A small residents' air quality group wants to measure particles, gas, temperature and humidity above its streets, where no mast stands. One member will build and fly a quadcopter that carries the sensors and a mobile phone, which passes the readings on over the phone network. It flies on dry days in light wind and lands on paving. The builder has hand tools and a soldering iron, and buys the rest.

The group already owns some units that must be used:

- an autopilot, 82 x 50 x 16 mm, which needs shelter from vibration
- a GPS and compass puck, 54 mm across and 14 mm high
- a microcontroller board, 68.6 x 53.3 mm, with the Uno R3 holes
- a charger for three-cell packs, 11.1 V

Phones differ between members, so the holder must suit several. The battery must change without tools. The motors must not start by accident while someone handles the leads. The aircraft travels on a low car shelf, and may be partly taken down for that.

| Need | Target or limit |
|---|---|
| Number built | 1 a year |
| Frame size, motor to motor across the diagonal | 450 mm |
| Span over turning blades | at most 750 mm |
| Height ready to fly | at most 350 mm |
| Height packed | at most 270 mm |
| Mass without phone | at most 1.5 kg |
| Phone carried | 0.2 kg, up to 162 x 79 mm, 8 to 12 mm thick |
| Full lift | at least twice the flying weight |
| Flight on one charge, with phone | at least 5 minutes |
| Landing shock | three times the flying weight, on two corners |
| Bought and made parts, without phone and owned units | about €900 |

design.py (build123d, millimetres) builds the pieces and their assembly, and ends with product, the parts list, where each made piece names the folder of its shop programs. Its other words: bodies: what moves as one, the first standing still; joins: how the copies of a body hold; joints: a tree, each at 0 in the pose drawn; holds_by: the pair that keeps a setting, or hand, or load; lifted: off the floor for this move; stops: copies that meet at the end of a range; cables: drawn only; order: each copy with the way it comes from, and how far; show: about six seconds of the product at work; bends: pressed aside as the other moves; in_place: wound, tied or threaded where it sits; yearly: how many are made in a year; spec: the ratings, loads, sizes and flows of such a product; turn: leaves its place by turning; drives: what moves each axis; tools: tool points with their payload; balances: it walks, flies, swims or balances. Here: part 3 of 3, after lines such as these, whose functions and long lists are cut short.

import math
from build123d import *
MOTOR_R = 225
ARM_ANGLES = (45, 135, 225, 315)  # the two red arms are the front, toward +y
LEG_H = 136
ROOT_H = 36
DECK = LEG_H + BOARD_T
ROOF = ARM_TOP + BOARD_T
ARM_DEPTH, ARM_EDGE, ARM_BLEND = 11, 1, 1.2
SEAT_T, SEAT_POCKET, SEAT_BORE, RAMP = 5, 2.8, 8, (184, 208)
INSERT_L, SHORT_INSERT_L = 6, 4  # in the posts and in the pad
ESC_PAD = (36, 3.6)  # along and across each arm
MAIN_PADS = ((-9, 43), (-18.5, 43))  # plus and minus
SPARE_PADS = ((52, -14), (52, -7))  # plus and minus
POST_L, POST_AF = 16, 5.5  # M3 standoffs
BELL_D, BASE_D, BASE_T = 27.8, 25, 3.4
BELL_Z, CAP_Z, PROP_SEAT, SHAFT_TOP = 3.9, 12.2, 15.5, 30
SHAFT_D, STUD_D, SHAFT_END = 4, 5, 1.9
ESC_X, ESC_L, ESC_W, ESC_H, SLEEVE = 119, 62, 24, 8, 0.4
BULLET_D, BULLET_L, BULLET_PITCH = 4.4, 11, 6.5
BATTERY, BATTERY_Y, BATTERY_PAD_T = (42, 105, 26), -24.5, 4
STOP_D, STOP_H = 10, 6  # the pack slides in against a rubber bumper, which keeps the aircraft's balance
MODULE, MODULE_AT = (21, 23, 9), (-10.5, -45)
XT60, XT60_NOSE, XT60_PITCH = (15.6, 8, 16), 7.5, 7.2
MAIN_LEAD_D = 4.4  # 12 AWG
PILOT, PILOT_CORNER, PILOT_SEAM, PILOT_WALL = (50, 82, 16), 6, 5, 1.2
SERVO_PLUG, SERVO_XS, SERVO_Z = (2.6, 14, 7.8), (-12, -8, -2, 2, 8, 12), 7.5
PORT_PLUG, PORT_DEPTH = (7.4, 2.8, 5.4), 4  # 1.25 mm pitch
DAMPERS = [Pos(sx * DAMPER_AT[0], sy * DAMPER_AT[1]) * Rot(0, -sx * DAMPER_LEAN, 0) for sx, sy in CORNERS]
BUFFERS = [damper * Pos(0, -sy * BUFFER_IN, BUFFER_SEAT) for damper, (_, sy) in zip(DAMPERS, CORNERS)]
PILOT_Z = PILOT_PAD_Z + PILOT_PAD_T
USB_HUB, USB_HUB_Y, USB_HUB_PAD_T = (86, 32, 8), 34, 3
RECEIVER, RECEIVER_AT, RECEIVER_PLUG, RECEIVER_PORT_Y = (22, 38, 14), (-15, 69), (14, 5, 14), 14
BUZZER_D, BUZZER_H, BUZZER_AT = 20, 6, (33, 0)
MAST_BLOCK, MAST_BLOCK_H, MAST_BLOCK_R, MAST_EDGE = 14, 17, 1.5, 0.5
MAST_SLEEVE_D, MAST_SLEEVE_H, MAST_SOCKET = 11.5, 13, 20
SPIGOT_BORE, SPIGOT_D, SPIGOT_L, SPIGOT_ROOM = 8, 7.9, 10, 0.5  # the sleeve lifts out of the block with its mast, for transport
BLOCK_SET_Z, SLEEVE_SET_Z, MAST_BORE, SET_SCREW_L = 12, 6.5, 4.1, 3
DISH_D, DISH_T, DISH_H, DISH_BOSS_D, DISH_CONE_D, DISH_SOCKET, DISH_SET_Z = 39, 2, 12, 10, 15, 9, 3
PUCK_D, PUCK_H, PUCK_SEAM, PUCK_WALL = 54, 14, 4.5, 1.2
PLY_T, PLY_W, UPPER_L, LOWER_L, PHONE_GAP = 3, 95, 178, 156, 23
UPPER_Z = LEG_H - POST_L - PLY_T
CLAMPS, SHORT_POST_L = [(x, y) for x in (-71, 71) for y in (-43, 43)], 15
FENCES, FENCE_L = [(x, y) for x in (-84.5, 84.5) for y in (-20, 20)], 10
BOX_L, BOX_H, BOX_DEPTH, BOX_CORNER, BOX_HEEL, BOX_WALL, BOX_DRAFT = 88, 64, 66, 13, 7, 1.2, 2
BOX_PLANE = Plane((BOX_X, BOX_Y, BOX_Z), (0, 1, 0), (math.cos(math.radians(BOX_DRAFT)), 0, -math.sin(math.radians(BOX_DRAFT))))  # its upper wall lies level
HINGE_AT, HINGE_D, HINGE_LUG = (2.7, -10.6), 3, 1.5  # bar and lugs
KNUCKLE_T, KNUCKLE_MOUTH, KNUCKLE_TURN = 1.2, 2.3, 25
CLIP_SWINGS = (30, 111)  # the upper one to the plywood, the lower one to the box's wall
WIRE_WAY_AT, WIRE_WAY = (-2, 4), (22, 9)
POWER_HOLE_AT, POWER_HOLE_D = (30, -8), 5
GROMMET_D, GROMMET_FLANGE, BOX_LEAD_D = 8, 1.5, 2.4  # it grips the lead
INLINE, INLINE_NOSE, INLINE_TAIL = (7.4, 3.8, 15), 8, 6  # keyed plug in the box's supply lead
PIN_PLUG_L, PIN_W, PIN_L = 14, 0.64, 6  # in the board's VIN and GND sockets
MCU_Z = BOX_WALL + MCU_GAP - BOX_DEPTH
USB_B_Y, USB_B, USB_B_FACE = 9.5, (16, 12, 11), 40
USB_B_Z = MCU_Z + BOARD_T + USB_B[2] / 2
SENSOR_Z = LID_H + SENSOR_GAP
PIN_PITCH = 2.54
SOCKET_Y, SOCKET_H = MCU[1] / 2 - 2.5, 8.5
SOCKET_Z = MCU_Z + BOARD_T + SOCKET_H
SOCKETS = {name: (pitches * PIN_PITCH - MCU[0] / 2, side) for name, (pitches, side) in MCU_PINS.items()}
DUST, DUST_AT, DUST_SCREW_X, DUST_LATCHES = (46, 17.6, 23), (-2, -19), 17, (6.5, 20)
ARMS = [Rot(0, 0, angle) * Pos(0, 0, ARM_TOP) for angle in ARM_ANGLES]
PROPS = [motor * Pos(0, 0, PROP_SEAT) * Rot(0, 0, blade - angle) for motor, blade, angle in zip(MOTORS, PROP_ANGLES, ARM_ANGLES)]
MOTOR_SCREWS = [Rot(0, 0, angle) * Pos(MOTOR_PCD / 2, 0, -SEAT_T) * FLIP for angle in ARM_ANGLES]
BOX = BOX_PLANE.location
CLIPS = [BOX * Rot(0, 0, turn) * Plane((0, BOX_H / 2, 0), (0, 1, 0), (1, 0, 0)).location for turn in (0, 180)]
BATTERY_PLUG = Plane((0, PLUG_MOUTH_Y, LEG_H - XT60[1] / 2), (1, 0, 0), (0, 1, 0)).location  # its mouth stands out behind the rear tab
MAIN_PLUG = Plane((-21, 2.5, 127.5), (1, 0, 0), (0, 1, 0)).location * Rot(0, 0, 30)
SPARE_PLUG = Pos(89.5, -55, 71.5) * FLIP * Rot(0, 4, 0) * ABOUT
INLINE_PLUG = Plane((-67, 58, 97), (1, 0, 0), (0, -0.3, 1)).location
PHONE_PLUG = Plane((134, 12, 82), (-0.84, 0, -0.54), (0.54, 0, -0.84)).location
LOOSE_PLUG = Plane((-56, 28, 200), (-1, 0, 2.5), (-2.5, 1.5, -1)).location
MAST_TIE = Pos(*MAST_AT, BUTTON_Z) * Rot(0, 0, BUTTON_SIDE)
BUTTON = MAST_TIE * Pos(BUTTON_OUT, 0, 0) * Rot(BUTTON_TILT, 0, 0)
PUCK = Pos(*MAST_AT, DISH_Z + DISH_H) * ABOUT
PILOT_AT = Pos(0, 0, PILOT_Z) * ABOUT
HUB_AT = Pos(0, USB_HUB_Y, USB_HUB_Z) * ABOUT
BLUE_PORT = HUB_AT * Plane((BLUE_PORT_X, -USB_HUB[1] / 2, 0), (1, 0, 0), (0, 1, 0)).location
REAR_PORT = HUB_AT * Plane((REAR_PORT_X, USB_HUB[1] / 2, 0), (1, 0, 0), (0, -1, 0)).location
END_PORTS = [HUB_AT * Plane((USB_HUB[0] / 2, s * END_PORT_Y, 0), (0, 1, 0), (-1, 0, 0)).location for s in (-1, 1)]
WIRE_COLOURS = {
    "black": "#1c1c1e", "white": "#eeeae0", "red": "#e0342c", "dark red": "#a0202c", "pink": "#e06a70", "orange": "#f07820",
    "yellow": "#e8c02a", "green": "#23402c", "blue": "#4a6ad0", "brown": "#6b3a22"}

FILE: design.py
def lead(d, colour, points, start, end, place=Location()):
    """A cable through the points, which leaves along start and arrives along end."""
    spots = [Vector(p) for p in points]
    ways = [Vector(start), *[(b - a).normalized() * (c - b).length + (c - b).normalized() * (b - a).length for a, b, c in zip(spots, spots[1:], spots[2:])], Vector(end)]
    world = Plane(place).from_local_coords
    through = [["frame", [round(v, 2) for v in world(p)], [round(v, 3) for v in world(p + way.normalized()) - world(p)]] for p, way in zip(spots, ways)]
    return {"d": d, "finish": WIRE_COLOURS[colour] + " rubber", "through": through}


def spot(place, x, y, z):
    return (place * Pos(x, y, z)).position


X, Y, Z = Vector(1, 0, 0), Vector(0, 1, 0), Vector(0, 0, 1)
ESC_Z, ESC_TAIL, ESC_NOSE = -ARM_DEPTH - ESC_H / 2, ESC_X - 20, ESC_X + ESC_L / 2 + BULLET_L
PILOT_TOP, SERVO_Y, SERVO_LEVEL = PILOT_Z + PILOT[2] - 0.4 - PORT_DEPTH + PORT_PLUG[2], -(PILOT[1] + SERVO_PLUG[1]) / 2 - 1, PILOT_Z + SERVO_Z
SOCKET_TAIL = XT60_NOSE - XT60[2]


def phase_leads(arm):
    """From the windings along the arm, down through the lattice, and in a slack loop to the bullet plugs."""
    loops = ((-2, -2.5, -1, 183, -29, 9), (0.2, 2.4, 0, 181, -28, 8.8), (2.2, 4.4, 1, 183, -30, 8.5))  # y at motor and lattice, plug, the loop's centre and radius
    return [lead(1.8, "black", [
        (MOTOR_R - 9.3, start, 2.8), (207, (start + y) / 2, 1.3), (189, y, 1.6), (184, y, -4), (183.6, y + k / 2, -13),
        *[(x + r * math.cos(math.radians(a)), y + 2 * k, z + r * math.sin(math.radians(a))) for a in (0, -75, -150)],
        (168.5, k * BULLET_PITCH, ESC_Z - 3.5), (ESC_NOSE, k * BULLET_PITCH, ESC_Z)], (-1, 0, -0.15), -X, arm) for start, y, k, x, z, r in loops]


def supply_leads(arm, slack):
    """From the speed controller, between the arm's posts, to the pads of the lower plate."""
    pairs = []
    for s, colour in ((-1, "red"), (1, "black")):
        y, pad = s * ESC_PAD[1], (ESC_PAD[0], s * ESC_PAD[1], 1.5 - ROOT_H)
        if slack:
            points = [(141 + 3 * s, y - 4, -ARM_DEPTH - ESC_H), (133 + s, y - 6, -30 + 3 * s), (114, y - 6, -37 + 2.5 * s), (92, y - 3, -37 + 2 * s), (70, y, -34), pad]
        else:
            points = [(ESC_TAIL, s * 4.8, ESC_Z), (87, s * 4.4, ESC_Z - 0.3), (77, y, -21.5), (63, y, -30.5), pad]
        pairs.append(lead(3, colour, points, (-0.4, 0, -1) if slack else -X, -X, arm))
    return pairs


def main_leads(colour, s, pad):
    """One pole, from the battery round the rear tab to its XT60, through the power module and the middle XT60 to the lower plate."""
    pin, level, shift = s * XT60_PITCH / 2, LEG_H - MODULE[2] / 2, -8
    tail, back, bend = spot(BATTERY_PLUG, pin, 0, SOCKET_TAIL), spot(BATTERY_PLUG, pin, 0, XT60[2]), 15
    loop = [tail + (Z + Z.rotate(Axis.X, angle)) * bend for angle in (0, 20, 55, 90, 135, 180)]
    inlet = Vector(pin + shift, MODULE_AT[1] - MODULE[1] / 2, level)
    return [
        lead(MAIN_LEAD_D, colour, [(pin, BATTERY_Y - BATTERY[1] / 2, loop[0].Z), *loop], -Y, Y),
        lead(MAIN_LEAD_D, colour, [back, *[back + (inlet - back) * k + X * shift * (bow - k) for k, bow in ((0.25, 0.12), (0.5, 0.5), (0.75, 0.88))], inlet], Y, Y),
        lead(MAIN_LEAD_D, colour, [(s * MAIN_LEAD_D / 2 - 16.8, MODULE_AT[1] + MODULE[1] / 2, level), spot(MAIN_PLUG, pin, 0, SOCKET_TAIL)], Y, Y),
        lead(MAIN_LEAD_D, colour, [spot(MAIN_PLUG, pin, 0, XT60[2]), (*pad, LEG_H - MAIN_LEAD_D / 2)], Y, (0.6 + 0.3 * s, 1, 0.55 + 0.25 * s))]


def spare_lead(colour, s, pad):
    """From the lower plate over the phone holder to the spare socket; plus is on the socket's flat side, as on the other two."""
    (x, y), tail = pad, spot(SPARE_PLUG, s * XT60_PITCH / 2, 0, SOCKET_TAIL)
    return lead(3, colour, [(x, y, LEG_H - 1.5), (66, y - 3, 132.5), (tail.X - 8, y / 2 - 20, 129.5), (tail.X - 2, -45, 126), (tail.X - 1, -55, 111), tail], X, -Z)


def box_leads():
    """The sensor box's supply: from the lower plate to the inline plug, then through the grommet, where its two cores part for the pin plug."""
    (x, y), inside = POWER_HOLE_AT, BOX_WALL + GROMMET_FLANGE - BOX_DEPTH
    way, mouth = Plane(INLINE_PLUG).z_dir, -GROMMET_FLANGE - BOX_DEPTH
    tail, level = PIN_PLUG_L - PIN_PITCH / 2 - SOCKET_Y, SOCKET_Z + PIN_PITCH / 2
    return [
        lead(BOX_LEAD_D, "red", [(-51, 20, LEG_H - 1.2), (-59, 26, 132.5), (-68, 36, 128.5), (-71, 47, 123), (-69, 53, 113), spot(INLINE_PLUG, 0, 0, INLINE_TAIL)], (-1, 0.6, -0.1), -way),
        lead(BOX_LEAD_D, "red", [spot(INLINE_PLUG, 0, 0, -INLINE[2]), (-69, 66, 71), (-76, 68, 58), (-84.5, 64.5, 48.5), spot(BOX, x + 3, y + 2.4, mouth - 6.8), spot(BOX, x, y, mouth), spot(BOX, x, y, inside - 1)], -way, BOX_PLANE.z_dir),
        *[lead(1, colour, [(x, y + s / 2, inside - 1), (x + 3.2, y + s / 2, inside + 2), (x + 7.2, y + s / 2, MCU_Z + 3), (x + 4, y + s / 2, level - 1), (x - 8, y + s / 2 + 2, level),
                           (-2, s - 4, level), (SOCKETS[pin][0], tail, level)], Z, -Y, BOX)
          for s, colour, pin in ((1, "red", "VIN"), (-1, "black", "VIN GND"))]]


def signal_lead(k):
    """From the speed controller, up through a rear arm's root, to the servo rail."""
    s, front = math.copysign(1, math.cos(math.radians(ARM_ANGLES[k]))), k < 2
    x = s * SERVO_XS[-2 if front else -1]
    points = [spot(ARMS[k], *p) for p in ((ESC_TAIL, 7.8, ESC_Z), (86, 7.4, ESC_Z), (73, 2, ESC_Z), (58, 0, ESC_Z + 1))]
    if front:
        points += [(s * 30, 28, 161), (s * 25.5, 10, 161), (s * 25, -12, 161), (s * 27, -24, 164), (s * 28.5, -28.5, 172), (s * 25, -35, 181.5), (s * 15, -51, 184)]
    else:
        points += [spot(ARMS[k], 48, 0, -10), spot(ARMS[k], 45, 0, -1), (s * 29, -38, 182.5), (s * 20, -52, 184.5)]
    points += [(x + s * 2, -64, 192), (x, -67, 205), (x, -59, SERVO_LEVEL - 1), (x, SERVO_Y, SERVO_LEVEL)]
    return lead(1.6, "brown", points, -Plane(ARMS[k]).x_dir, Y)


def receiver_lead(k, colour):
    """One wire of the ribbon from the receiver, under the top plate and up through its rear slot, to two plugs on the servo rail."""
    across, x, z = 1.3 * (k - 2.5), SERVO_XS[2 + k // 3], SERVO_LEVEL + (k % 3 - 1) * PIN_PITCH
    points = [(RECEIVER_AT[0] + 1.8 * across, RECEIVER_AT[1] + RECEIVER_PORT_Y, DECK + RECEIVER[2] + RECEIVER_PLUG[2] / 2), (1.4 * across - 14, 81, 168), (across - 12, 73, 174)]
    points += [(across - 9, 58, 173), (across - 5, 44, 171.8), (across - 1, 20, 172.4), (across, -17, 172), (across, -25, 174.5), (across, -35, 177.8), (across, -54, 181), (across, -62, 192), (across, -63, z - 9)]
    return lead(1.2, colour, [*points, (x, -57, z - 1), (x, SERVO_Y, z)], Z, Y)


def jumper(pin, colour, loop, to):
    """From a pin of the sensor board, through the lid, in a loose coil to a socket of the microcontroller."""
    x, y = WIRE_WAY_AT[0] + (pin - 2.5) * PIN_PITCH, WIRE_WAY_AT[1]
    socket, side = SOCKETS[to]
    return lead(1.3, colour, [(x, y, SENSOR_Z), (x, y, 4), *loop, (socket, side * (SOCKET_Y - 1), SOCKET_Z + 7), (socket, side * SOCKET_Y, SOCKET_Z)], -Z, -Z, BOX)


# Rails
#   11.1 V, 22 A in a hover and 72 A for seconds at the throttle's cap, in 12 AWG: battery, rear XT60 pair, power module, middle XT60 pair, lower plate.
#     From its pads: four speed controllers (18 A each, 16 AWG), the spare XT60 socket (10 A fuse, for use on the ground), and the
#     microcontroller (0.5 A fuse, thin red lead with an inline plug). As in all such aircraft the pack has no cut-off and the motors'
#     path no fuse, since either would drop it: the autopilot reads the power module, and lands at 10.5 V.
#   5.2 V, 3 A from the power module: autopilot, by the dark red lead, which also brings the current and voltage signals.
#     From the autopilot: GPS and compass (thick black lead), receiver (two three-wire leads), buzzer and safety button.
#   5 V from the phone: USB hub (black lead), which carries data to the autopilot (white lead) and microcontroller (blue lead).
#   5 V, 0.3 A from the microcontroller: sensor board, by two of six jumper wires; the others carry the three sensors' signals.
#     The sensors stand on its pins, the particle sensor through its adapter.
# Motors 1 to 4: three phase leads each (25 A at the cap) from the 40 A speed controller on their arm, which has a signal lead from the servo rail.
# Stop: the safety button holds the autopilot's four outputs off; parting the rear XT60 pair isolates the battery. No brakes, no encoders.
cables = [
    *[cable for k, arm in enumerate(ARMS) for cable in (*phase_leads(arm), *supply_leads(arm, k == 1), signal_lead(k))],
    *main_leads("red", 1, MAIN_PADS[0]),
    *main_leads("black", -1, MAIN_PADS[1]),
    spare_lead("red", 1, SPARE_PADS[0]),
    spare_lead("black", -1, SPARE_PADS[1]),
    *box_leads(),
    lead(2.2, "dark red", [(-13, 24, PILOT_TOP), (-14, 33, 230), (-15, 44, 226), (-13, 50, 214), (-10, 53, 201), (-8, 53, 193), (-6, 50, 188.4), (-3, 44, 187.4), (4, 32, 187.4), (14, 20, 187.4), (20, 4, 186), (19, -20, 185.5), (16, -40, 184), (21, -55, 176), (29, -63, 157), (31, -64, 139), (26, -61, 128), (13, -54, 127), (MODULE_AT[0] + MODULE[0] / 2, -51, 131)], (0, 0.6, 1), (-1, 0.1, 0.3)),
    lead(4, "black", [spot(PUCK, 4.9, PUCK_D / 2 - 6.1, 3.6), (3.5, 48.5, 290), (-3, 50, 277), (-17.5, 55, 255.5), (-34, 61, 235), (-44, 68, 214), (-35, 77, 197), (-11, 80, 192.5), (11, 79, 195), (27, 70, 204), (32, 53, 220), (29, 37, 230), (22, 22, 232), (13, 12, PILOT_TOP)], (-0.2, -0.3, -1), (-1, -1, -1.1)),
    *[lead(1.2, colour, [spot(BUTTON, 0, 0, -17) + X * k, (13.5 + k, 78.5, 221), (19 + k, 72, 211), (23 + k, 61, 212), (22 + k, 51, 222), (20 + k, 40, 229), (16 + k, 30, 231), (13 + k, 24, PILOT_TOP)], -Plane(BUTTON).z_dir, (-0.2, -0.5, -1))
      for k, colour in ((-0.6, "dark red"), (0.6, "black"))],
    *[lead(1.2, colour, [(13, k, PILOT_TOP), (19, 3 + k, 231), (33, 12 + k, 227), (46, 18 + k, 218), (57, 19 + k, 204), (60, 12 + k, 188), (54, 4 + k, 179.5), (BUZZER_AT[0] + BUZZER_D / 2, k, ROOF + 3)], (0.6, 0.3, 1), -X)
      for k, colour in ((-0.6, "dark red"), (0.6, "black"))],
    *[receiver_lead(k, colour) for k, colour in enumerate(("orange", "red", "brown", "yellow", "red", "brown"))],
    lead(1.4, "black", [(RECEIVER_AT[0] + RECEIVER[0] / 2, 55, 147), (8, 55, 155), (20, 57, 163), (32, 64, 162), (50, 74, 158.5), (63, 81, 158)], X, (1, 0.6, 0)),  # the receiver's aerial
    lead(5, "blue", [spot(BLUE_PORT, 0, 0, -25), (-18.5, 89, 186), (-21, 105, 185), (-27, 116, 168), (-37, 117, 141), (-46, 116, 116), (-54, 116, 93), (-60, 114, 73), (-62.5, 103, 58.5), spot(BOX, USB_B_FACE + 24, USB_B_Y, USB_B_Z)], Y, -Y),
    lead(3, "white", [spot(END_PORTS[0], 0, 0, -19), (-75, 41, 185), (-83, 38, 198), (-80, 33, 213), (-66, 27, 222), (-52, 22, 217.5), spot(PILOT_AT, PILOT[0] / 2 + 14.5, -20, PILOT_SEAM + 0.4)], -X, X),
    lead(3, "white", [spot(REAR_PORT, 0, 0, -19), (-27, -11, 186), (-33, -14, 197), (-33, -6, 207), (-33, 7, 209.5), spot(LOOSE_PLUG, 0, 0, -20)], -Y, Plane(LOOSE_PLUG).z_dir),
    lead(3.5, "black", [spot(HUB_AT, -USB_HUB[0] / 2 - 9, 0, 0), (63, 31, 180), (70, 20, 168), (70, 12, 148), (73, 11, 131), (85, 11, 123), (98, 12, 121), (111, 12, 113.5), spot(PHONE_PLUG, 0, 0, -24)], X, Plane(PHONE_PLUG).z_dir),
    jumper(0, "black", [(-12, -4, -6), (-18, -20, -16), (-25, -20, -28), (-25, -8, -38), (-20, 8, -36), (-8, 10, -31), (-5, -4, -33), (-6, -17, -35)], "GND"),
    jumper(1, "red", [(-2, 12, -5), (10, 16, -13), (22, 4, -22), (18, -12, -29), (4, -20, -33)], "5V"),
    jumper(2, "yellow", [(0, 8, -6), (4, 15, -16), (6, 6, -25), (-4, -9, -29), (-15, -19, -33)], "A1"),  # humidity
    jumper(3, "green", [(2, -2, -6), (12, -16, -14), (24, -24, -28), (28, -14, -41), (26, 6, -40), (20, 19, -28), (10, 12, -18), (-4, 0, -22), (-18, -14, -31)], "A2"),  # gas
    jumper(4, "black", [(6, -4, -3), (14, -20, -6), (22, -22, -14), (27, -8, -16), (22, 12, -14), (8, 20, -22), (-6, 17, -32)], "D3"),  # from the particle sensor
    jumper(5, "pink", [(12, 8, -4), (28, 8, -10), (33, 3, -22), (27, 8, -34), (12, 13, -38)], "D11"),  # to the particle sensor
]


# ---------------------------------------------------------------- product


def copies(name, first, last=None):
    return [f"{name}-{n}" for n in range(first, (last or first) + 1)]


def thread(d, start, end, male=False):
    return {"male": male, "d": d, "pitch": {2: 0.4, 2.5: 0.45, 3: 0.5, 5: 0.8}[d], "from": list(start), "to": list(end)}


def made(folder, material, finish, **more):
    return {"folder": folder, "material": material, "finish": finish, **more}


def bought(name, material, finish, grams, **more):
    return {"bought": name, "material": material, "finish": finish, "grams": grams, **more}


def put(names, way=None, travel=30):
    names = [names] if isinstance(names, str) else names
    return {"put": names, "from": list(way), "travel": travel} if way else {"put": names}


MOTOR = "brushless outrunner motor 2306, 1700 KV, 11.1 V, 35 A, shaft M5"
ESC = "brushless speed controller 40 A, 2 to 4 cells, with 3.5 mm bullet plugs"
FOOD_BOX = "clip-lid food box 0.3 l, 100 x 76 x 75"
ADAPTER_UNIT = "adapter for the particle sensor's plug, 4 pins at 2.54 mm"
AUTOPILOT = "autopilot with gyroscopes, accelerometers and barometer, 5 V 1.5 W"
GPS = "GPS and compass puck, 5 V 0.3 W"
DUST_SENSOR = "laser particle sensor, 5 V 0.5 W"
GAS_SENSOR = "metal oxide gas sensor module, 5 V 0.3 W"
ARM_NAMES = copies("Red arm", 1, 2) + copies("Black arm", 1, 2)
PROP_NAMES = ["Propeller CCW-1", "Propeller CW-1", "Propeller CCW-2", "Propeller CW-2"]
CLIP_NAMES = ("upper clip", "lower clip")
CLIP_HINGES = [{"at": list(spot(place, *HINGE_AT, 0)), "axis": list(-Plane(place).z_dir)} for place in CLIPS]
BOX_X_WAY, BOX_Z_WAY = BOX_PLANE.x_dir, BOX_PLANE.z_dir


def stator(n):
    return [f"{name}-{n}" for name in ("Motor base", "Stator core", "Stator windings")] + copies("Bearing outer ring", 2 * n - 1, 2 * n)


def bell(n):
    return [f"{name}-{n}" for name in ("Motor shaft", "Bell cap", "Bell ring", "Rotor magnets", "Shaft washer", "Shaft O-ring", "Shaft screw")] + copies("Bearing inner ring", 2 * n - 1, 2 * n)

def inserts(n):
    return copies("Insert", 4 * n - 3, 4 * n) + copies("Short insert", 2 * n - 1, 2 * n)


def arm_steps(n):
    return [
        put(ARM_NAMES[n - 1]),
        put(inserts(n)[:2] + inserts(n)[4:], Z),  # sunk in with a soldering iron
        put(inserts(n)[2:4], -Z),
        put(stator(n) + bell(n), Z),
        put(copies("Motor screw", 4 * n - 3, 4 * n), -Z, 60),
        put([f"Speed controller sleeve-{n}", f"Speed controller board-{n}", *copies("Bullet plug", 3 * n - 2, 3 * n)], -Z, 50),
        {"put": [f"Arm tie-{n}"], "in_place": "tied"},
    ]


product = {
    "name": "Air quality survey quadcopter",
    "yearly": 1,
    "pieces": {
        "Lower plate": made("lower_plate", "FR4", "black plastic"),
        "Top plate": made("top_plate", "FR4", "black plastic"),
        "Red arm": made("arm", "PA12", "#e8362a plastic"),
        "Black arm": made("arm", "PA12", "black plastic"),
        "Leg": made("leg", "PA12", "black plastic"),
        "Mount plate": made("mount_plate", "PA12", "white plastic"),
        "Cradle plate": made("cradle_plate", "PA12", "black plastic"),
        "Board carrier": made("board_carrier", "PA12", "white plastic"),
        "Autopilot pad": made("autopilot_pad", "foam", "black foam"),
        "Hub pad": made("hub_pad", "foam", "black foam"),
        "Battery pad": made("battery_pad", "foam", "black foam"),
        "Mast foot": made("mast_foot", "aluminium 6061-T6", "black anodised", threads=[thread(3, (MAST_BLOCK / 2, 0, BLOCK_SET_Z), (SPIGOT_BORE / 2, 0, BLOCK_SET_Z))]),
        "Mast sleeve": made("mast_sleeve", "aluminium 6061-T6", "black anodised", threads=[thread(3, (MAST_SLEEVE_D / 2, 0, SLEEVE_SET_Z), (MAST_BORE / 2, 0, SLEEVE_SET_Z))]),
        "Puck seat": made("puck_seat", "aluminium 6061-T6", "black anodised", threads=[thread(3, (DISH_BOSS_D / 2, 0, DISH_SET_Z), (MAST_BORE / 2, 0, DISH_SET_Z))]),
        "Upper phone plate": made("upper_phone_plate", "plywood", "maple"),
        "Lower phone plate": made("lower_phone_plate", "plywood", "maple"),
        "Upper phone pad": made("upper_phone_pad", "foam", "black foam"),
        "Lower phone pad": made("lower_phone_pad", "foam", "black foam"),
        "Sensor board": made("sensor_board", "FR4", "#c8a064 plastic"),
        "Propeller CCW": bought("propeller 9 x 4.5 inch, anticlockwise, for an M5 shaft", "PA6-GF30", "#e2c4a0 plastic", 10),
        "Propeller CW": bought("propeller 9 x 4.5 inch, clockwise, for an M5 shaft", "PA6-GF30", "#e2c4a0 plastic", 10),
        "Container": bought(FOOD_BOX + ": tub, drilled and cut by hand", "PP", "clear", 26),
        "Lid": bought(FOOD_BOX + ": lid, drilled and cut by hand", "PP", "clear", 16),
        "Lid seal": bought(FOOD_BOX + ": seal", "foam", "#3c46b4 rubber", 0.6),
        "Clip": bought(FOOD_BOX + ": clip", "PP", "#28329b plastic", 1.1, flexible=True),
        "Motor base": bought(MOTOR, "aluminium 7075", "black anodised", 4, threads=[thread(3, at.position + Z * SEAT_T, at.position + Z * (SEAT_T + BASE_T)) for at in MOTOR_SCREWS]),
        "Stator core": bought(MOTOR, "electrical steel", "#4f9a4a paint", 6.5),
        "Stator windings": bought(MOTOR, "copper", "copper", 5),
        "Bearing outer ring": bought(MOTOR, "bearing steel", "steel", 0.7),
        "Bearing inner ring": bought(MOTOR, "bearing steel", "steel", 0.3),
        "Motor shaft": bought(MOTOR, "hardened steel", "steel", 2.8, threads=[thread(STUD_D, (0, 0, PROP_SEAT + 3), (0, 0, SHAFT_TOP), male=True)]),
        "Bell cap": bought(MOTOR, "aluminium 7075", "black anodised", 1.9),
        "Bell ring": bought(MOTOR, "steel", "black paint", 4.3),
        "Rotor magnets": bought(MOTOR, "neodymium", "nickel", 4.6),
        "Shaft washer": bought(MOTOR, "brass", "brass", 0.03),
        "Shaft O-ring": bought(MOTOR, "rubber NBR", "black rubber", 0.01),
        "Shaft screw": bought(MOTOR, "steel", "blackened steel", 0.4),
        "Speed controller sleeve": bought(ESC, "heat-shrink polyolefin", "#1e1c1c plastic", 2),
        "Speed controller board": bought(ESC, "FR4", "green paint", 21),
        "Bullet plug": bought(ESC, "brass", "gold", 1),
        "Damper": bought("hollow damping ball 14 x 7.5, silicone, for 6.5 holes in 2 mm plates", "silicone", "#f07f32 rubber", 1.2),
        "Corner buffer": bought("push-in ball buffer 11 mm, silicone, for a 4 hole in a 2 mm plate", "silicone", "#f07f32 rubber", 0.8),
        "Arm tie": bought("cable tie 2.5 x 160, nylon, 80 N", "pa66", "black plastic", 0.4, flexible=True),
        "Hub tie": bought("cable tie 3.6 x 150, nylon, 180 N", "pa66", "black plastic", 0.5, flexible=True),
        "Mast tie": bought("cable tie 2.5 x 100, nylon, 80 N", "pa66", "black plastic", 0.2, flexible=True),
        **{name: bought("cable tie 2.5 x 100, nylon, 80 N", "pa66", "black plastic", 0.2, flexible=True) for name in ("Module tie", "Plug tie")},
        "Battery": bought("lithium polymer battery, 3 cells, 11.1 V, 3300 mAh, 35 C, with balance lead", "lithium polymer", "#23262d plastic", 250),
        "Battery stop": {"bought": f"FOOT {STOP_D}x{STOP_H}"},
        "Battery strap": bought("hook-and-loop battery strap 20 x 200", "fabric", "black fabric", 3, flexible=True),
        "Power module": bought("power module with current sensor, 90 A, 5.2 V 3 A out", "FR4", "black plastic", 12),
        "XT60 socket": bought("XT60 socket, 60 A, 120 A for 10 s", "nylon and brass", "#f0a81e plastic", 3.5),
        "XT60 plug": bought("XT60 plug, 60 A, 120 A for 10 s", "nylon and brass", "#f0a81e plastic", 3.3),
        "Outlet fuse": bought("mini blade fuse 10 A, 32 V, in a four-pin holder for circuit boards", "nylon and brass", "#e0342c plastic", 3),
        "Sensor fuse": bought("surface-mount fuse 0.5 A, 6.1 x 2.7", "ceramic", "white plastic", 0.1),
        "Inline plug": bought("keyed wire-to-wire plug JST RCY, 2 poles, 3 A", "nylon and brass", "#e0342c plastic", 0.4),
        "Inline socket": bought("keyed wire-to-wire socket JST RCY, 2 poles, 3 A", "nylon and brass", "#e0342c plastic", 0.3),
        "Pin plug": bought("angled plug with crimp pins, 2 poles, 2.54 mm", "nylon and brass", "black plastic", 0.2),
        "Grommet": bought("rubber grommet for a 5 mm hole in a 1.2 mm wall, bore 2", "rubber NBR", "black rubber", 0.15),
        "Autopilot tray": bought(AUTOPILOT, "ABS", "black plastic", 8),
        "Autopilot board": bought(AUTOPILOT, "FR4", "#d8d6cc plastic", 18),
        "Autopilot cover": bought(AUTOPILOT, "ABS", "#24262a plastic", 12),
        "Servo plug": bought("servo plug, 3 poles, 2.54 mm", "PBT", "black plastic", 0.4),
        "Port plug": bought("keyed plug with crimp contacts, 6 poles, 1.25 mm", "nylon and brass", "#e8e2d0 plastic", 0.1),
        "Receiver": bought("radio receiver 2.4 GHz, 6 channels, 5 V 0.2 W", "ABS", "#2c2f33 plastic", 12),
        "Receiver plug": bought("plug with crimp contacts, 2 x 5 poles, 2.54 mm", "nylon and brass", "black plastic", 1),
        "Buzzer": bought("piezo buzzer 20 mm, 5 V", "ABS", "black plastic", 3),
        "Safety button": bought("safety button with lamp, 3.3 V, sleeved", "plastic", "black plastic", 2),
        "USB hub": bought("USB hub with USB-C lead, 5 V 0.3 W", "aluminium", "#555c68 anodised", 36),
        "Blue plug A": bought("USB-A plug, moulded on a 5 mm cable", "pvc", "#4a6ad0 plastic", 6),
        "Blue plug B": bought("USB-B plug, moulded on a 5 mm cable", "pvc", "#3250b4 plastic", 6),
        "White plug A": bought("USB-A plug, moulded on a 3 mm cable", "pvc", "white plastic", 4),
        "White plug micro": bought("USB micro-B plug, moulded on a 3 mm cable", "pvc", "white plastic", 1.5),
        "White plug C": bought("USB-C plug, moulded on a 3 mm cable", "pvc", "white plastic", 2),
        "Phone plug": bought("USB-C plug with a metal grip, on a 3.5 mm cable", "aluminium", "#b4a98c anodised", 3),
        "Memory stick": bought("USB memory stick, 5 V 0.2 W", "ABS", "#d9a437 plastic", 4),
        "Mast": bought("carbon fibre rod 4 x 150", "carbon fibre", "black plastic", 3),
        "GPS base": bought(GPS, "ABS", "black plastic", 4),
        "GPS board": bought(GPS, "FR4", "green paint", 16),
        "GPS cap": bought(GPS, "ABS", "black plastic", 5),
        "Microcontroller": bought("microcontroller board 69 x 53 with the Uno R3 holes, USB-B and step-down regulator, 7 to 24 V 0.3 W", "FR4", "#1d5f78 paint", 25),
        "Particle sensor case": bought(DUST_SENSOR, "tinplate", "nickel", 7),
        "Particle sensor chamber": bought(DUST_SENSOR, "ABS", "black plastic", 15, threads=[thread(2, (s * DUST_SCREW_X, 0, 0.6), (s * DUST_SCREW_X, 0, 6)) for s in (1, -1)]),
        "Adapter board": bought(ADAPTER_UNIT, "FR4", "#a06a3c paint", 3),
        "Adapter header": bought(ADAPTER_UNIT, "PBT", "black plastic", 0.3),
        "Humidity sensor": bought("temperature and humidity sensor AM2302, 5 V", "ABS", "white plastic", 2.4),
        "Gas sensor board": bought(GAS_SENSOR, "FR4", "#6b5a2c paint", 3),
        "Gas sensor can": bought(GAS_SENSOR, "steel", "nickel", 1),
        "Short standoff": bought("hexagon standoff M3 x 10, female-female, 5.5 across flats, nylon", "nylon", "black plastic", 0.25, threads=[thread(3, (0, 0, 0), (0, 0, FENCE_L))]),
        **{name: bought(f"hexagon standoff M3 x {length}, tapped through, 5.5 across flats, aluminium", "aluminium", "black anodised", grams, threads=[thread(3, (0, 0, 0), (0, 0, length))])
           for name, length, grams in (("Hanger standoff", POST_L, 0.85), ("Clamp standoff", SHORT_POST_L, 0.8), ("Box standoff", SHORT_POST_L, 0.8))},
        "Sensor standoff": bought("hexagon standoff M3 x 10, tapped through, 5.5 across flats, brass", "brass", "brass", 1.6, threads=[thread(3, (0, 0, 0), (0, 0, FENCE_L))]),
        "Small spacer": bought("spacer sleeve 2.2 x 4 x 3, nylon", "nylon", "black plastic", 0.03),
        "Adapter spacer": bought("spacer sleeve 2.2 x 4 x 5, nylon", "nylon", "black plastic", 0.05),
        "Board spacer": bought("spacer sleeve 3.2 x 6 x 3, nylon", "nylon", "black plastic", 0.07),
        "Nylon nut": bought("hexagon nut M3, nylon", "nylon", "black plastic", 0.06, threads=[thread(3, (0, 0, 0), (0, 0, 2.4))]),
        "Insert": {"bought": f"INSERT M2.5x{INSERT_L}"},
        "Short insert": {"bought": f"INSERT M2.5x{SHORT_INSERT_L}"},
        "Top screw": {"bought": "ISO4762 M2.5x6", "finish": "blackened steel"},
        "Leg screw": {"bought": "ISO4762 M2.5x10", "finish": "blackened steel"},
        "Mast screw": {"bought": "ISO4762 M2.5x12"},
        "Mast nut": {"bought": "ISO4032 M2.5"},
        "Motor screw": {"bought": "ISO4762 M3x8"},
        "Propeller nut": {"bought": "ISO7040 M5"},
        "Set screw": {"bought": "ISO4026 M3x3", "finish": "blackened steel"},
        "Short screw": {"bought": "ISO7380 M3x6", "finish": "blackened steel"},
        "Plate screw": {"bought": "ISO7380 M3x8", "finish": "blackened steel"},
        "Deck screw": {"bought": "ISO7380 M3x12", "finish": "blackened steel"},
        "Long screw": {"bought": "ISO7380 M3x20", "finish": "blackened steel"},
        "Flange screw": bought("flanged button head screw ISO 7380-2, M3 x 8", "steel", "blackened steel", 0.7, threads=[thread(3, (0, 0, 0), (0, 0, -8), male=True)]),
        "Floor screw": bought("flanged button head screw ISO 7380-2, M3 x 6", "steel", "blackened steel", 0.6, threads=[thread(3, (0, 0, 0), (0, 0, -6), male=True)]),
        "Clamp screw": bought("flanged button head screw ISO 7380-2, M3 x 18, with a nylon locking patch", "steel", "blackened steel", 1.15, threads=[thread(3, (0, 0, 0), (0, 0, -18), male=True)]),
        "Lock nut": {"bought": "ISO10511 M3"},
        "Mount nut": {"bought": "ISO4032 M3"},
        "Sensor screw": {"bought": "ISO4762 M2x12"},
        "Tab screw": {"bought": "ISO4762 M2x8"},
        "Tab nut": {"bought": "ISO4032 M2"},
    },
    "bodies": {
        "frame": ["Lower plate-1"],
        **{f"rotor {n}": bell(n) + [PROP_NAMES[n - 1], f"Propeller nut-{n}"] for n in (1, 2, 3, 4)},
        **{name: [f"Clip-{n}"] for n, name in enumerate(CLIP_NAMES, 1)}},
    "joins": [
        *[[ARM_NAMES[n - 1], insert, "press"] for n in (1, 2, 3, 4) for insert in inserts(n)],
        *[[f"Arm tie-{n}", held, "tie"] for n in (1, 2, 3, 4) for held in (ARM_NAMES[n - 1], f"Speed controller sleeve-{n}")],
        *[["Mast tie-1", held, "tie"] for held in ("Mast-1", "Safety button-1")],
        *[["Hub tie-1", held, "tie"] for held in ("USB hub-1", "Top plate-1")],
        *[["Module tie-1", held, "tie"] for held in ("Power module-1", "Lower plate-1")],
        *[["Plug tie-1", held, "tie"] for held in ("XT60 plug-1", "Lower plate-1")],
        *[[strap, held, "tie"] for strap in copies("Battery strap", 1, 2) for held in ("Battery-1", "Lower plate-1")],
        *[[damper, plate, "snap"] for damper in copies("Damper", 1, 4) for plate in ("Mount plate-1", "Cradle plate-1")],
        *[[buffer, "Cradle plate-1", "snap"] for buffer in copies("Corner buffer", 1, 4)],
        ["Grommet-1", "Container-1", "snap"],
        *[[a, b, "glue"] for a, b in (
            ("Battery pad-1", "Lower plate-1"), ("Battery stop-1", "Lower plate-1"), ("Receiver-1", "Lower plate-1"), ("Buzzer-1", "Top plate-1"),
            ("Hub pad-1", "Top plate-1"), ("USB hub-1", "Hub pad-1"), ("Autopilot pad-1", "Cradle plate-1"), ("Autopilot tray-1", "Autopilot pad-1"),
            ("GPS base-1", "Puck seat-1"), ("Upper phone pad-1", "Upper phone plate-1"), ("Lower phone pad-1", "Lower phone plate-1"))],
        *[[plug, "Autopilot board-1", "press"] for plug in copies("Servo plug", 1, 6) + copies("Port plug", 1, 4) + ["White plug micro-1"]],
        *[[plug, "USB hub-1", "press"] for plug in ("Blue plug A-1", "White plug A-1", "White plug A-2", "Memory stick-1")],
        *[[plug, "Microcontroller-1", "press"] for plug in ("Blue plug B-1", "Pin plug-1")],
        ["Receiver plug-1", "Receiver-1", "press"],
        # The middle XT60 pair, the inline pair, the spare socket and the two free USB plugs hang on their leads.
        *[[f"XT60 socket-{n}", f"XT60 plug-{n}", "press"] for n in (1, 2)],
        ["Inline socket-1", "Inline plug-1", "press"],
        ["Humidity sensor-1", "Sensor board-1", "solder"],
        ["Gas sensor board-1", "Sensor board-1", "solder"],
        ["Adapter header-1", "Sensor board-1", "solder"],
        ["Outlet fuse-1", "Lower plate-1", "solder"],
        ["Sensor fuse-1", "Lower plate-1", "solder"],
    ],
    "joints": [
        *[{"name": f"rotor {n}", "type": "hinge", "on": "frame", "moves": f"rotor {n}", "at": list(PROPS[n - 1].position), "axis": [0, 0, 1]} for n in (1, 2, 3, 4)],
        *[{"name": name, "type": "hinge", "on": "frame", "moves": name, **CLIP_HINGES[k], "range": [0, CLIP_SWINGS[k]], "holds_by": [f"Clip-{k + 1}", "Lid-1"], "lifted": k == 1}
          for k, name in enumerate(CLIP_NAMES)]],
    "stops": [{"joint": CLIP_NAMES[k], "at": CLIP_SWINGS[k], "between": [f"Clip-{k + 1}", stop]} for k, stop in enumerate(("Lower phone plate-1", "Container-1"))],
    "bends": [[clip, "Lid-1"] for clip in copies("Clip", 1, 2)],  # as the nose passes the bead, the lid gives 0.5 on its seal and the clip 0.1
    # 1700 rpm/V is 5.6 mN m/A: with 1 A of idle current, 19 A gives the rated torque and 25 A the peak, for which the winding needs 8.1 V
    # at 10000 rpm. The autopilot caps its outputs there, at 73% of 11.1 V, where each propeller lifts about 0.9 kg; a hover takes 12 A.
    "drives": [{"joint": f"rotor {n}", "by": [f"Stator core-{n}", f"Rotor magnets-{n}"], "rated": 0.1, "peak": 0.135, "speed": 60000, "brake": False} for n in (1, 2, 3, 4)],
    "tools": [{"on": "Lower phone plate-1", "at": [0, 0, UPPER_Z - PHONE_GAP / 2], "payload_kg": 0.2}],  # the phone
    "balances": True,
    "cables": cables,
    # The clamp screws stay free to turn: their lock nuts are run up short of tight, and their patches drag in the standoffs.
    # All other screws into metal go in with thread locker, which is not listed
    "order": [
        put("Lower plate-1"),
        put(["Outlet fuse-1", "Sensor fuse-1"], Z),
        put(copies("Hanger standoff", 1, 4), -Z),
        put(copies("Plate screw", 5, 8), Z, 40),
        put("Power module-1", -Z),
        {"put": ["Module tie-1"], "in_place": "tied"},
        put(copies("XT60 plug", 1, 2), -Z),
        {"put": ["Plug tie-1"], "in_place": "tied"},
        put("XT60 socket-2", -Y, 10),
        put("Battery pad-1", Z),
        put("Battery stop-1", Z),
        *[step for n in (1, 2, 3, 4) for step in (
            {"group": f"arm {n}", "steps": arm_steps(n)}, put(f"@arm {n}", Z, 70), put(f"Leg-{n}", -Z), put(copies("Leg screw", 2 * n - 1, 2 * n), -Z))],
        put("Mast foot-1", Z),
        put(copies("Mast screw", 1, 4), Z, 45),
        put(copies("Mast nut", 1, 4), -Z),
        put("Receiver-1", Z, 50),
        put("Receiver plug-1", Z),
        put("Top plate-1", Z),
        put(copies("Top screw", 1, 16), Z),
        put("Buzzer-1", Z),
        put("Hub pad-1", Z),
        put("USB hub-1", Z),
        {"put": ["Hub tie-1"], "in_place": "tied"},
        put("White plug A-2", -Y, 14),
        put("Mount plate-1", Z),
        put(copies("Plate screw", 1, 4), Z),
        put(copies("Mount nut", 1, 4), -Z, 10),
        *[put(f"Damper-{n}", Plane(place).z_dir) for n, place in enumerate(DAMPERS, 1)],
        put("Cradle plate-1", Z),
        *[put(f"Corner buffer-{n}", Plane(place).z_dir) for n, place in enumerate(BUFFERS, 1)],
        put("Autopilot pad-1", Z),
        put(["Autopilot tray-1", "Autopilot board-1", "Autopilot cover-1"], Z),
        put(copies("Servo plug", 1, 6), -Y),
        put(copies("Port plug", 1, 4), Z),
        put("White plug micro-1", -X),
        {"group": "phone roof", "steps": [
            put("Upper phone plate-1"),
            put(copies("Short standoff", 1, 4), -Z),
            put(copies("Deck screw", 1, 4), Z),
            put(copies("Clamp screw", 1, 4), Z),
            put(copies("Lock nut", 1, 4), -Z),
            put(copies("Clamp standoff", 1, 4), -Z)]},
        put("@phone roof", -Z, 130),
        put(copies("Flange screw", 1, 4), -Z),
        put("Upper phone pad-1", -Z, 130),
        {"group": "phone floor", "steps": [put("Lower phone plate-1"), put(copies("Box standoff", 1, 4), -Z), put(copies("Flange screw", 5, 8), Z), put("Lower phone pad-1", Z)]},
        put("@phone floor", -Z, 110),
        put(copies("Floor screw", 1, 4), -Z),
        {"group": "sensor head", "steps": [
            put("Sensor board-1"),
            put(copies("Adapter spacer", 1, 2), BOX_Z_WAY),
            put(["Adapter board-1", "Adapter header-1"], BOX_Z_WAY),
            put(["Particle sensor case-1", "Particle sensor chamber-1"], BOX_Z_WAY),
            put(copies("Sensor screw", 1, 2), -BOX_Z_WAY),
            put("Sensor standoff-1", BOX_Z_WAY),
            put("Short screw-1", -BOX_Z_WAY),
            put(["Gas sensor board-1", "Gas sensor can-1"], BOX_Z_WAY, 40),
            put("Short screw-2", BOX_Z_WAY),
            put("Tab screw-1", -BOX_Z_WAY),
            put("Small spacer-1", BOX_Z_WAY, 40),
            put("Humidity sensor-1", BOX_Z_WAY, 40),
            put("Tab nut-1", BOX_Z_WAY, 40)]},
        {"group": "lid", "steps": [
            put("Lid-1"),
            put(copies("Board spacer", 1, 4), BOX_Z_WAY),
            put("@sensor head", BOX_Z_WAY),
            put(copies("Deck screw", 5, 8), BOX_Z_WAY, 45),
            put(copies("Lock nut", 5, 8), -BOX_Z_WAY),
            put("Lid seal-1", -BOX_Z_WAY)]},
        {"group": "sensor unit", "steps": [
            put("Container-1"),
            put("Grommet-1", -BOX_Z_WAY),
            put("Board carrier-1", BOX_Z_WAY, 75),
            put("Microcontroller-1", BOX_Z_WAY, 75),
            put(copies("Long screw", 1, 4), BOX_Z_WAY, 85),
            put(copies("Nylon nut", 1, 4), -BOX_Z_WAY),
            put("Pin plug-1", BOX_Z_WAY, 70),
            put("@lid", BOX_Z_WAY),
            *[{"put": [f"Clip-{k + 1}"], "turn": {**CLIP_HINGES[k], "angle": KNUCKLE_TURN}, "path": [list(BOX_Z_WAY * -5), list(Plane(place).x_dir * 20)]} for k, place in enumerate(CLIPS)]]},
        put("@sensor unit", -Z, 90),
        put(copies("Flange screw", 9, 12), -Z, 80),
        put("Inline socket-1", -X, 60),
        put("Inline plug-1", -Plane(INLINE_PLUG).z_dir, 10),
        put("Mast sleeve-1", Z, 70),
        put("Set screw-1", X, 10),
        put("Mast-1", Z),
        put("Set screw-2", X, 10),
        put("Puck seat-1", Z),
        put("Set screw-3", X, 10),
        put(["GPS base-1", "GPS board-1", "GPS cap-1"], Z),
        put("Safety button-1", Plane(MAST_TIE).x_dir),
        {"put": ["Mast tie-1"], "in_place": "tied"},
        put("Blue plug A-1", Y, 50),
        put("Blue plug B-1", BOX_X_WAY),
        put("White plug A-1", -X),
        put("Memory stick-1", -X),
        put("White plug C-1", -X),
        put("Phone plug-1", X),
        put("XT60 socket-3", X, 80),
        put("Battery-1", -Y, 130),
        *[{"put": [strap], "in_place": "threaded"} for strap in copies("Battery strap", 1, 2)],
        put(PROP_NAMES, Z),
        put(copies("Propeller nut", 1, 4), Z),
        put("XT60 socket-1", -Y),
    ],
    "show": [
        {"move": {f"rotor {n}": turns[n % 2] * (1 if n % 2 else -1) for n in (1, 2, 3, 4)}, "seconds": seconds, "steady": True}
        for turns, seconds in (((360, 360), 1.5), ((2160, 2160), 2.5), ((3240, 3960), 2))
    ],
    "spec": {
        "grams": 1250,  # an estimate, without the phone
        "volts": 11.1,
        "loads": [{"on": f"Motor base-{n}", "newtons": 10, "way": [0, 0, 1]} for n in (1, 2, 3, 4)],  # full thrust
    },
}
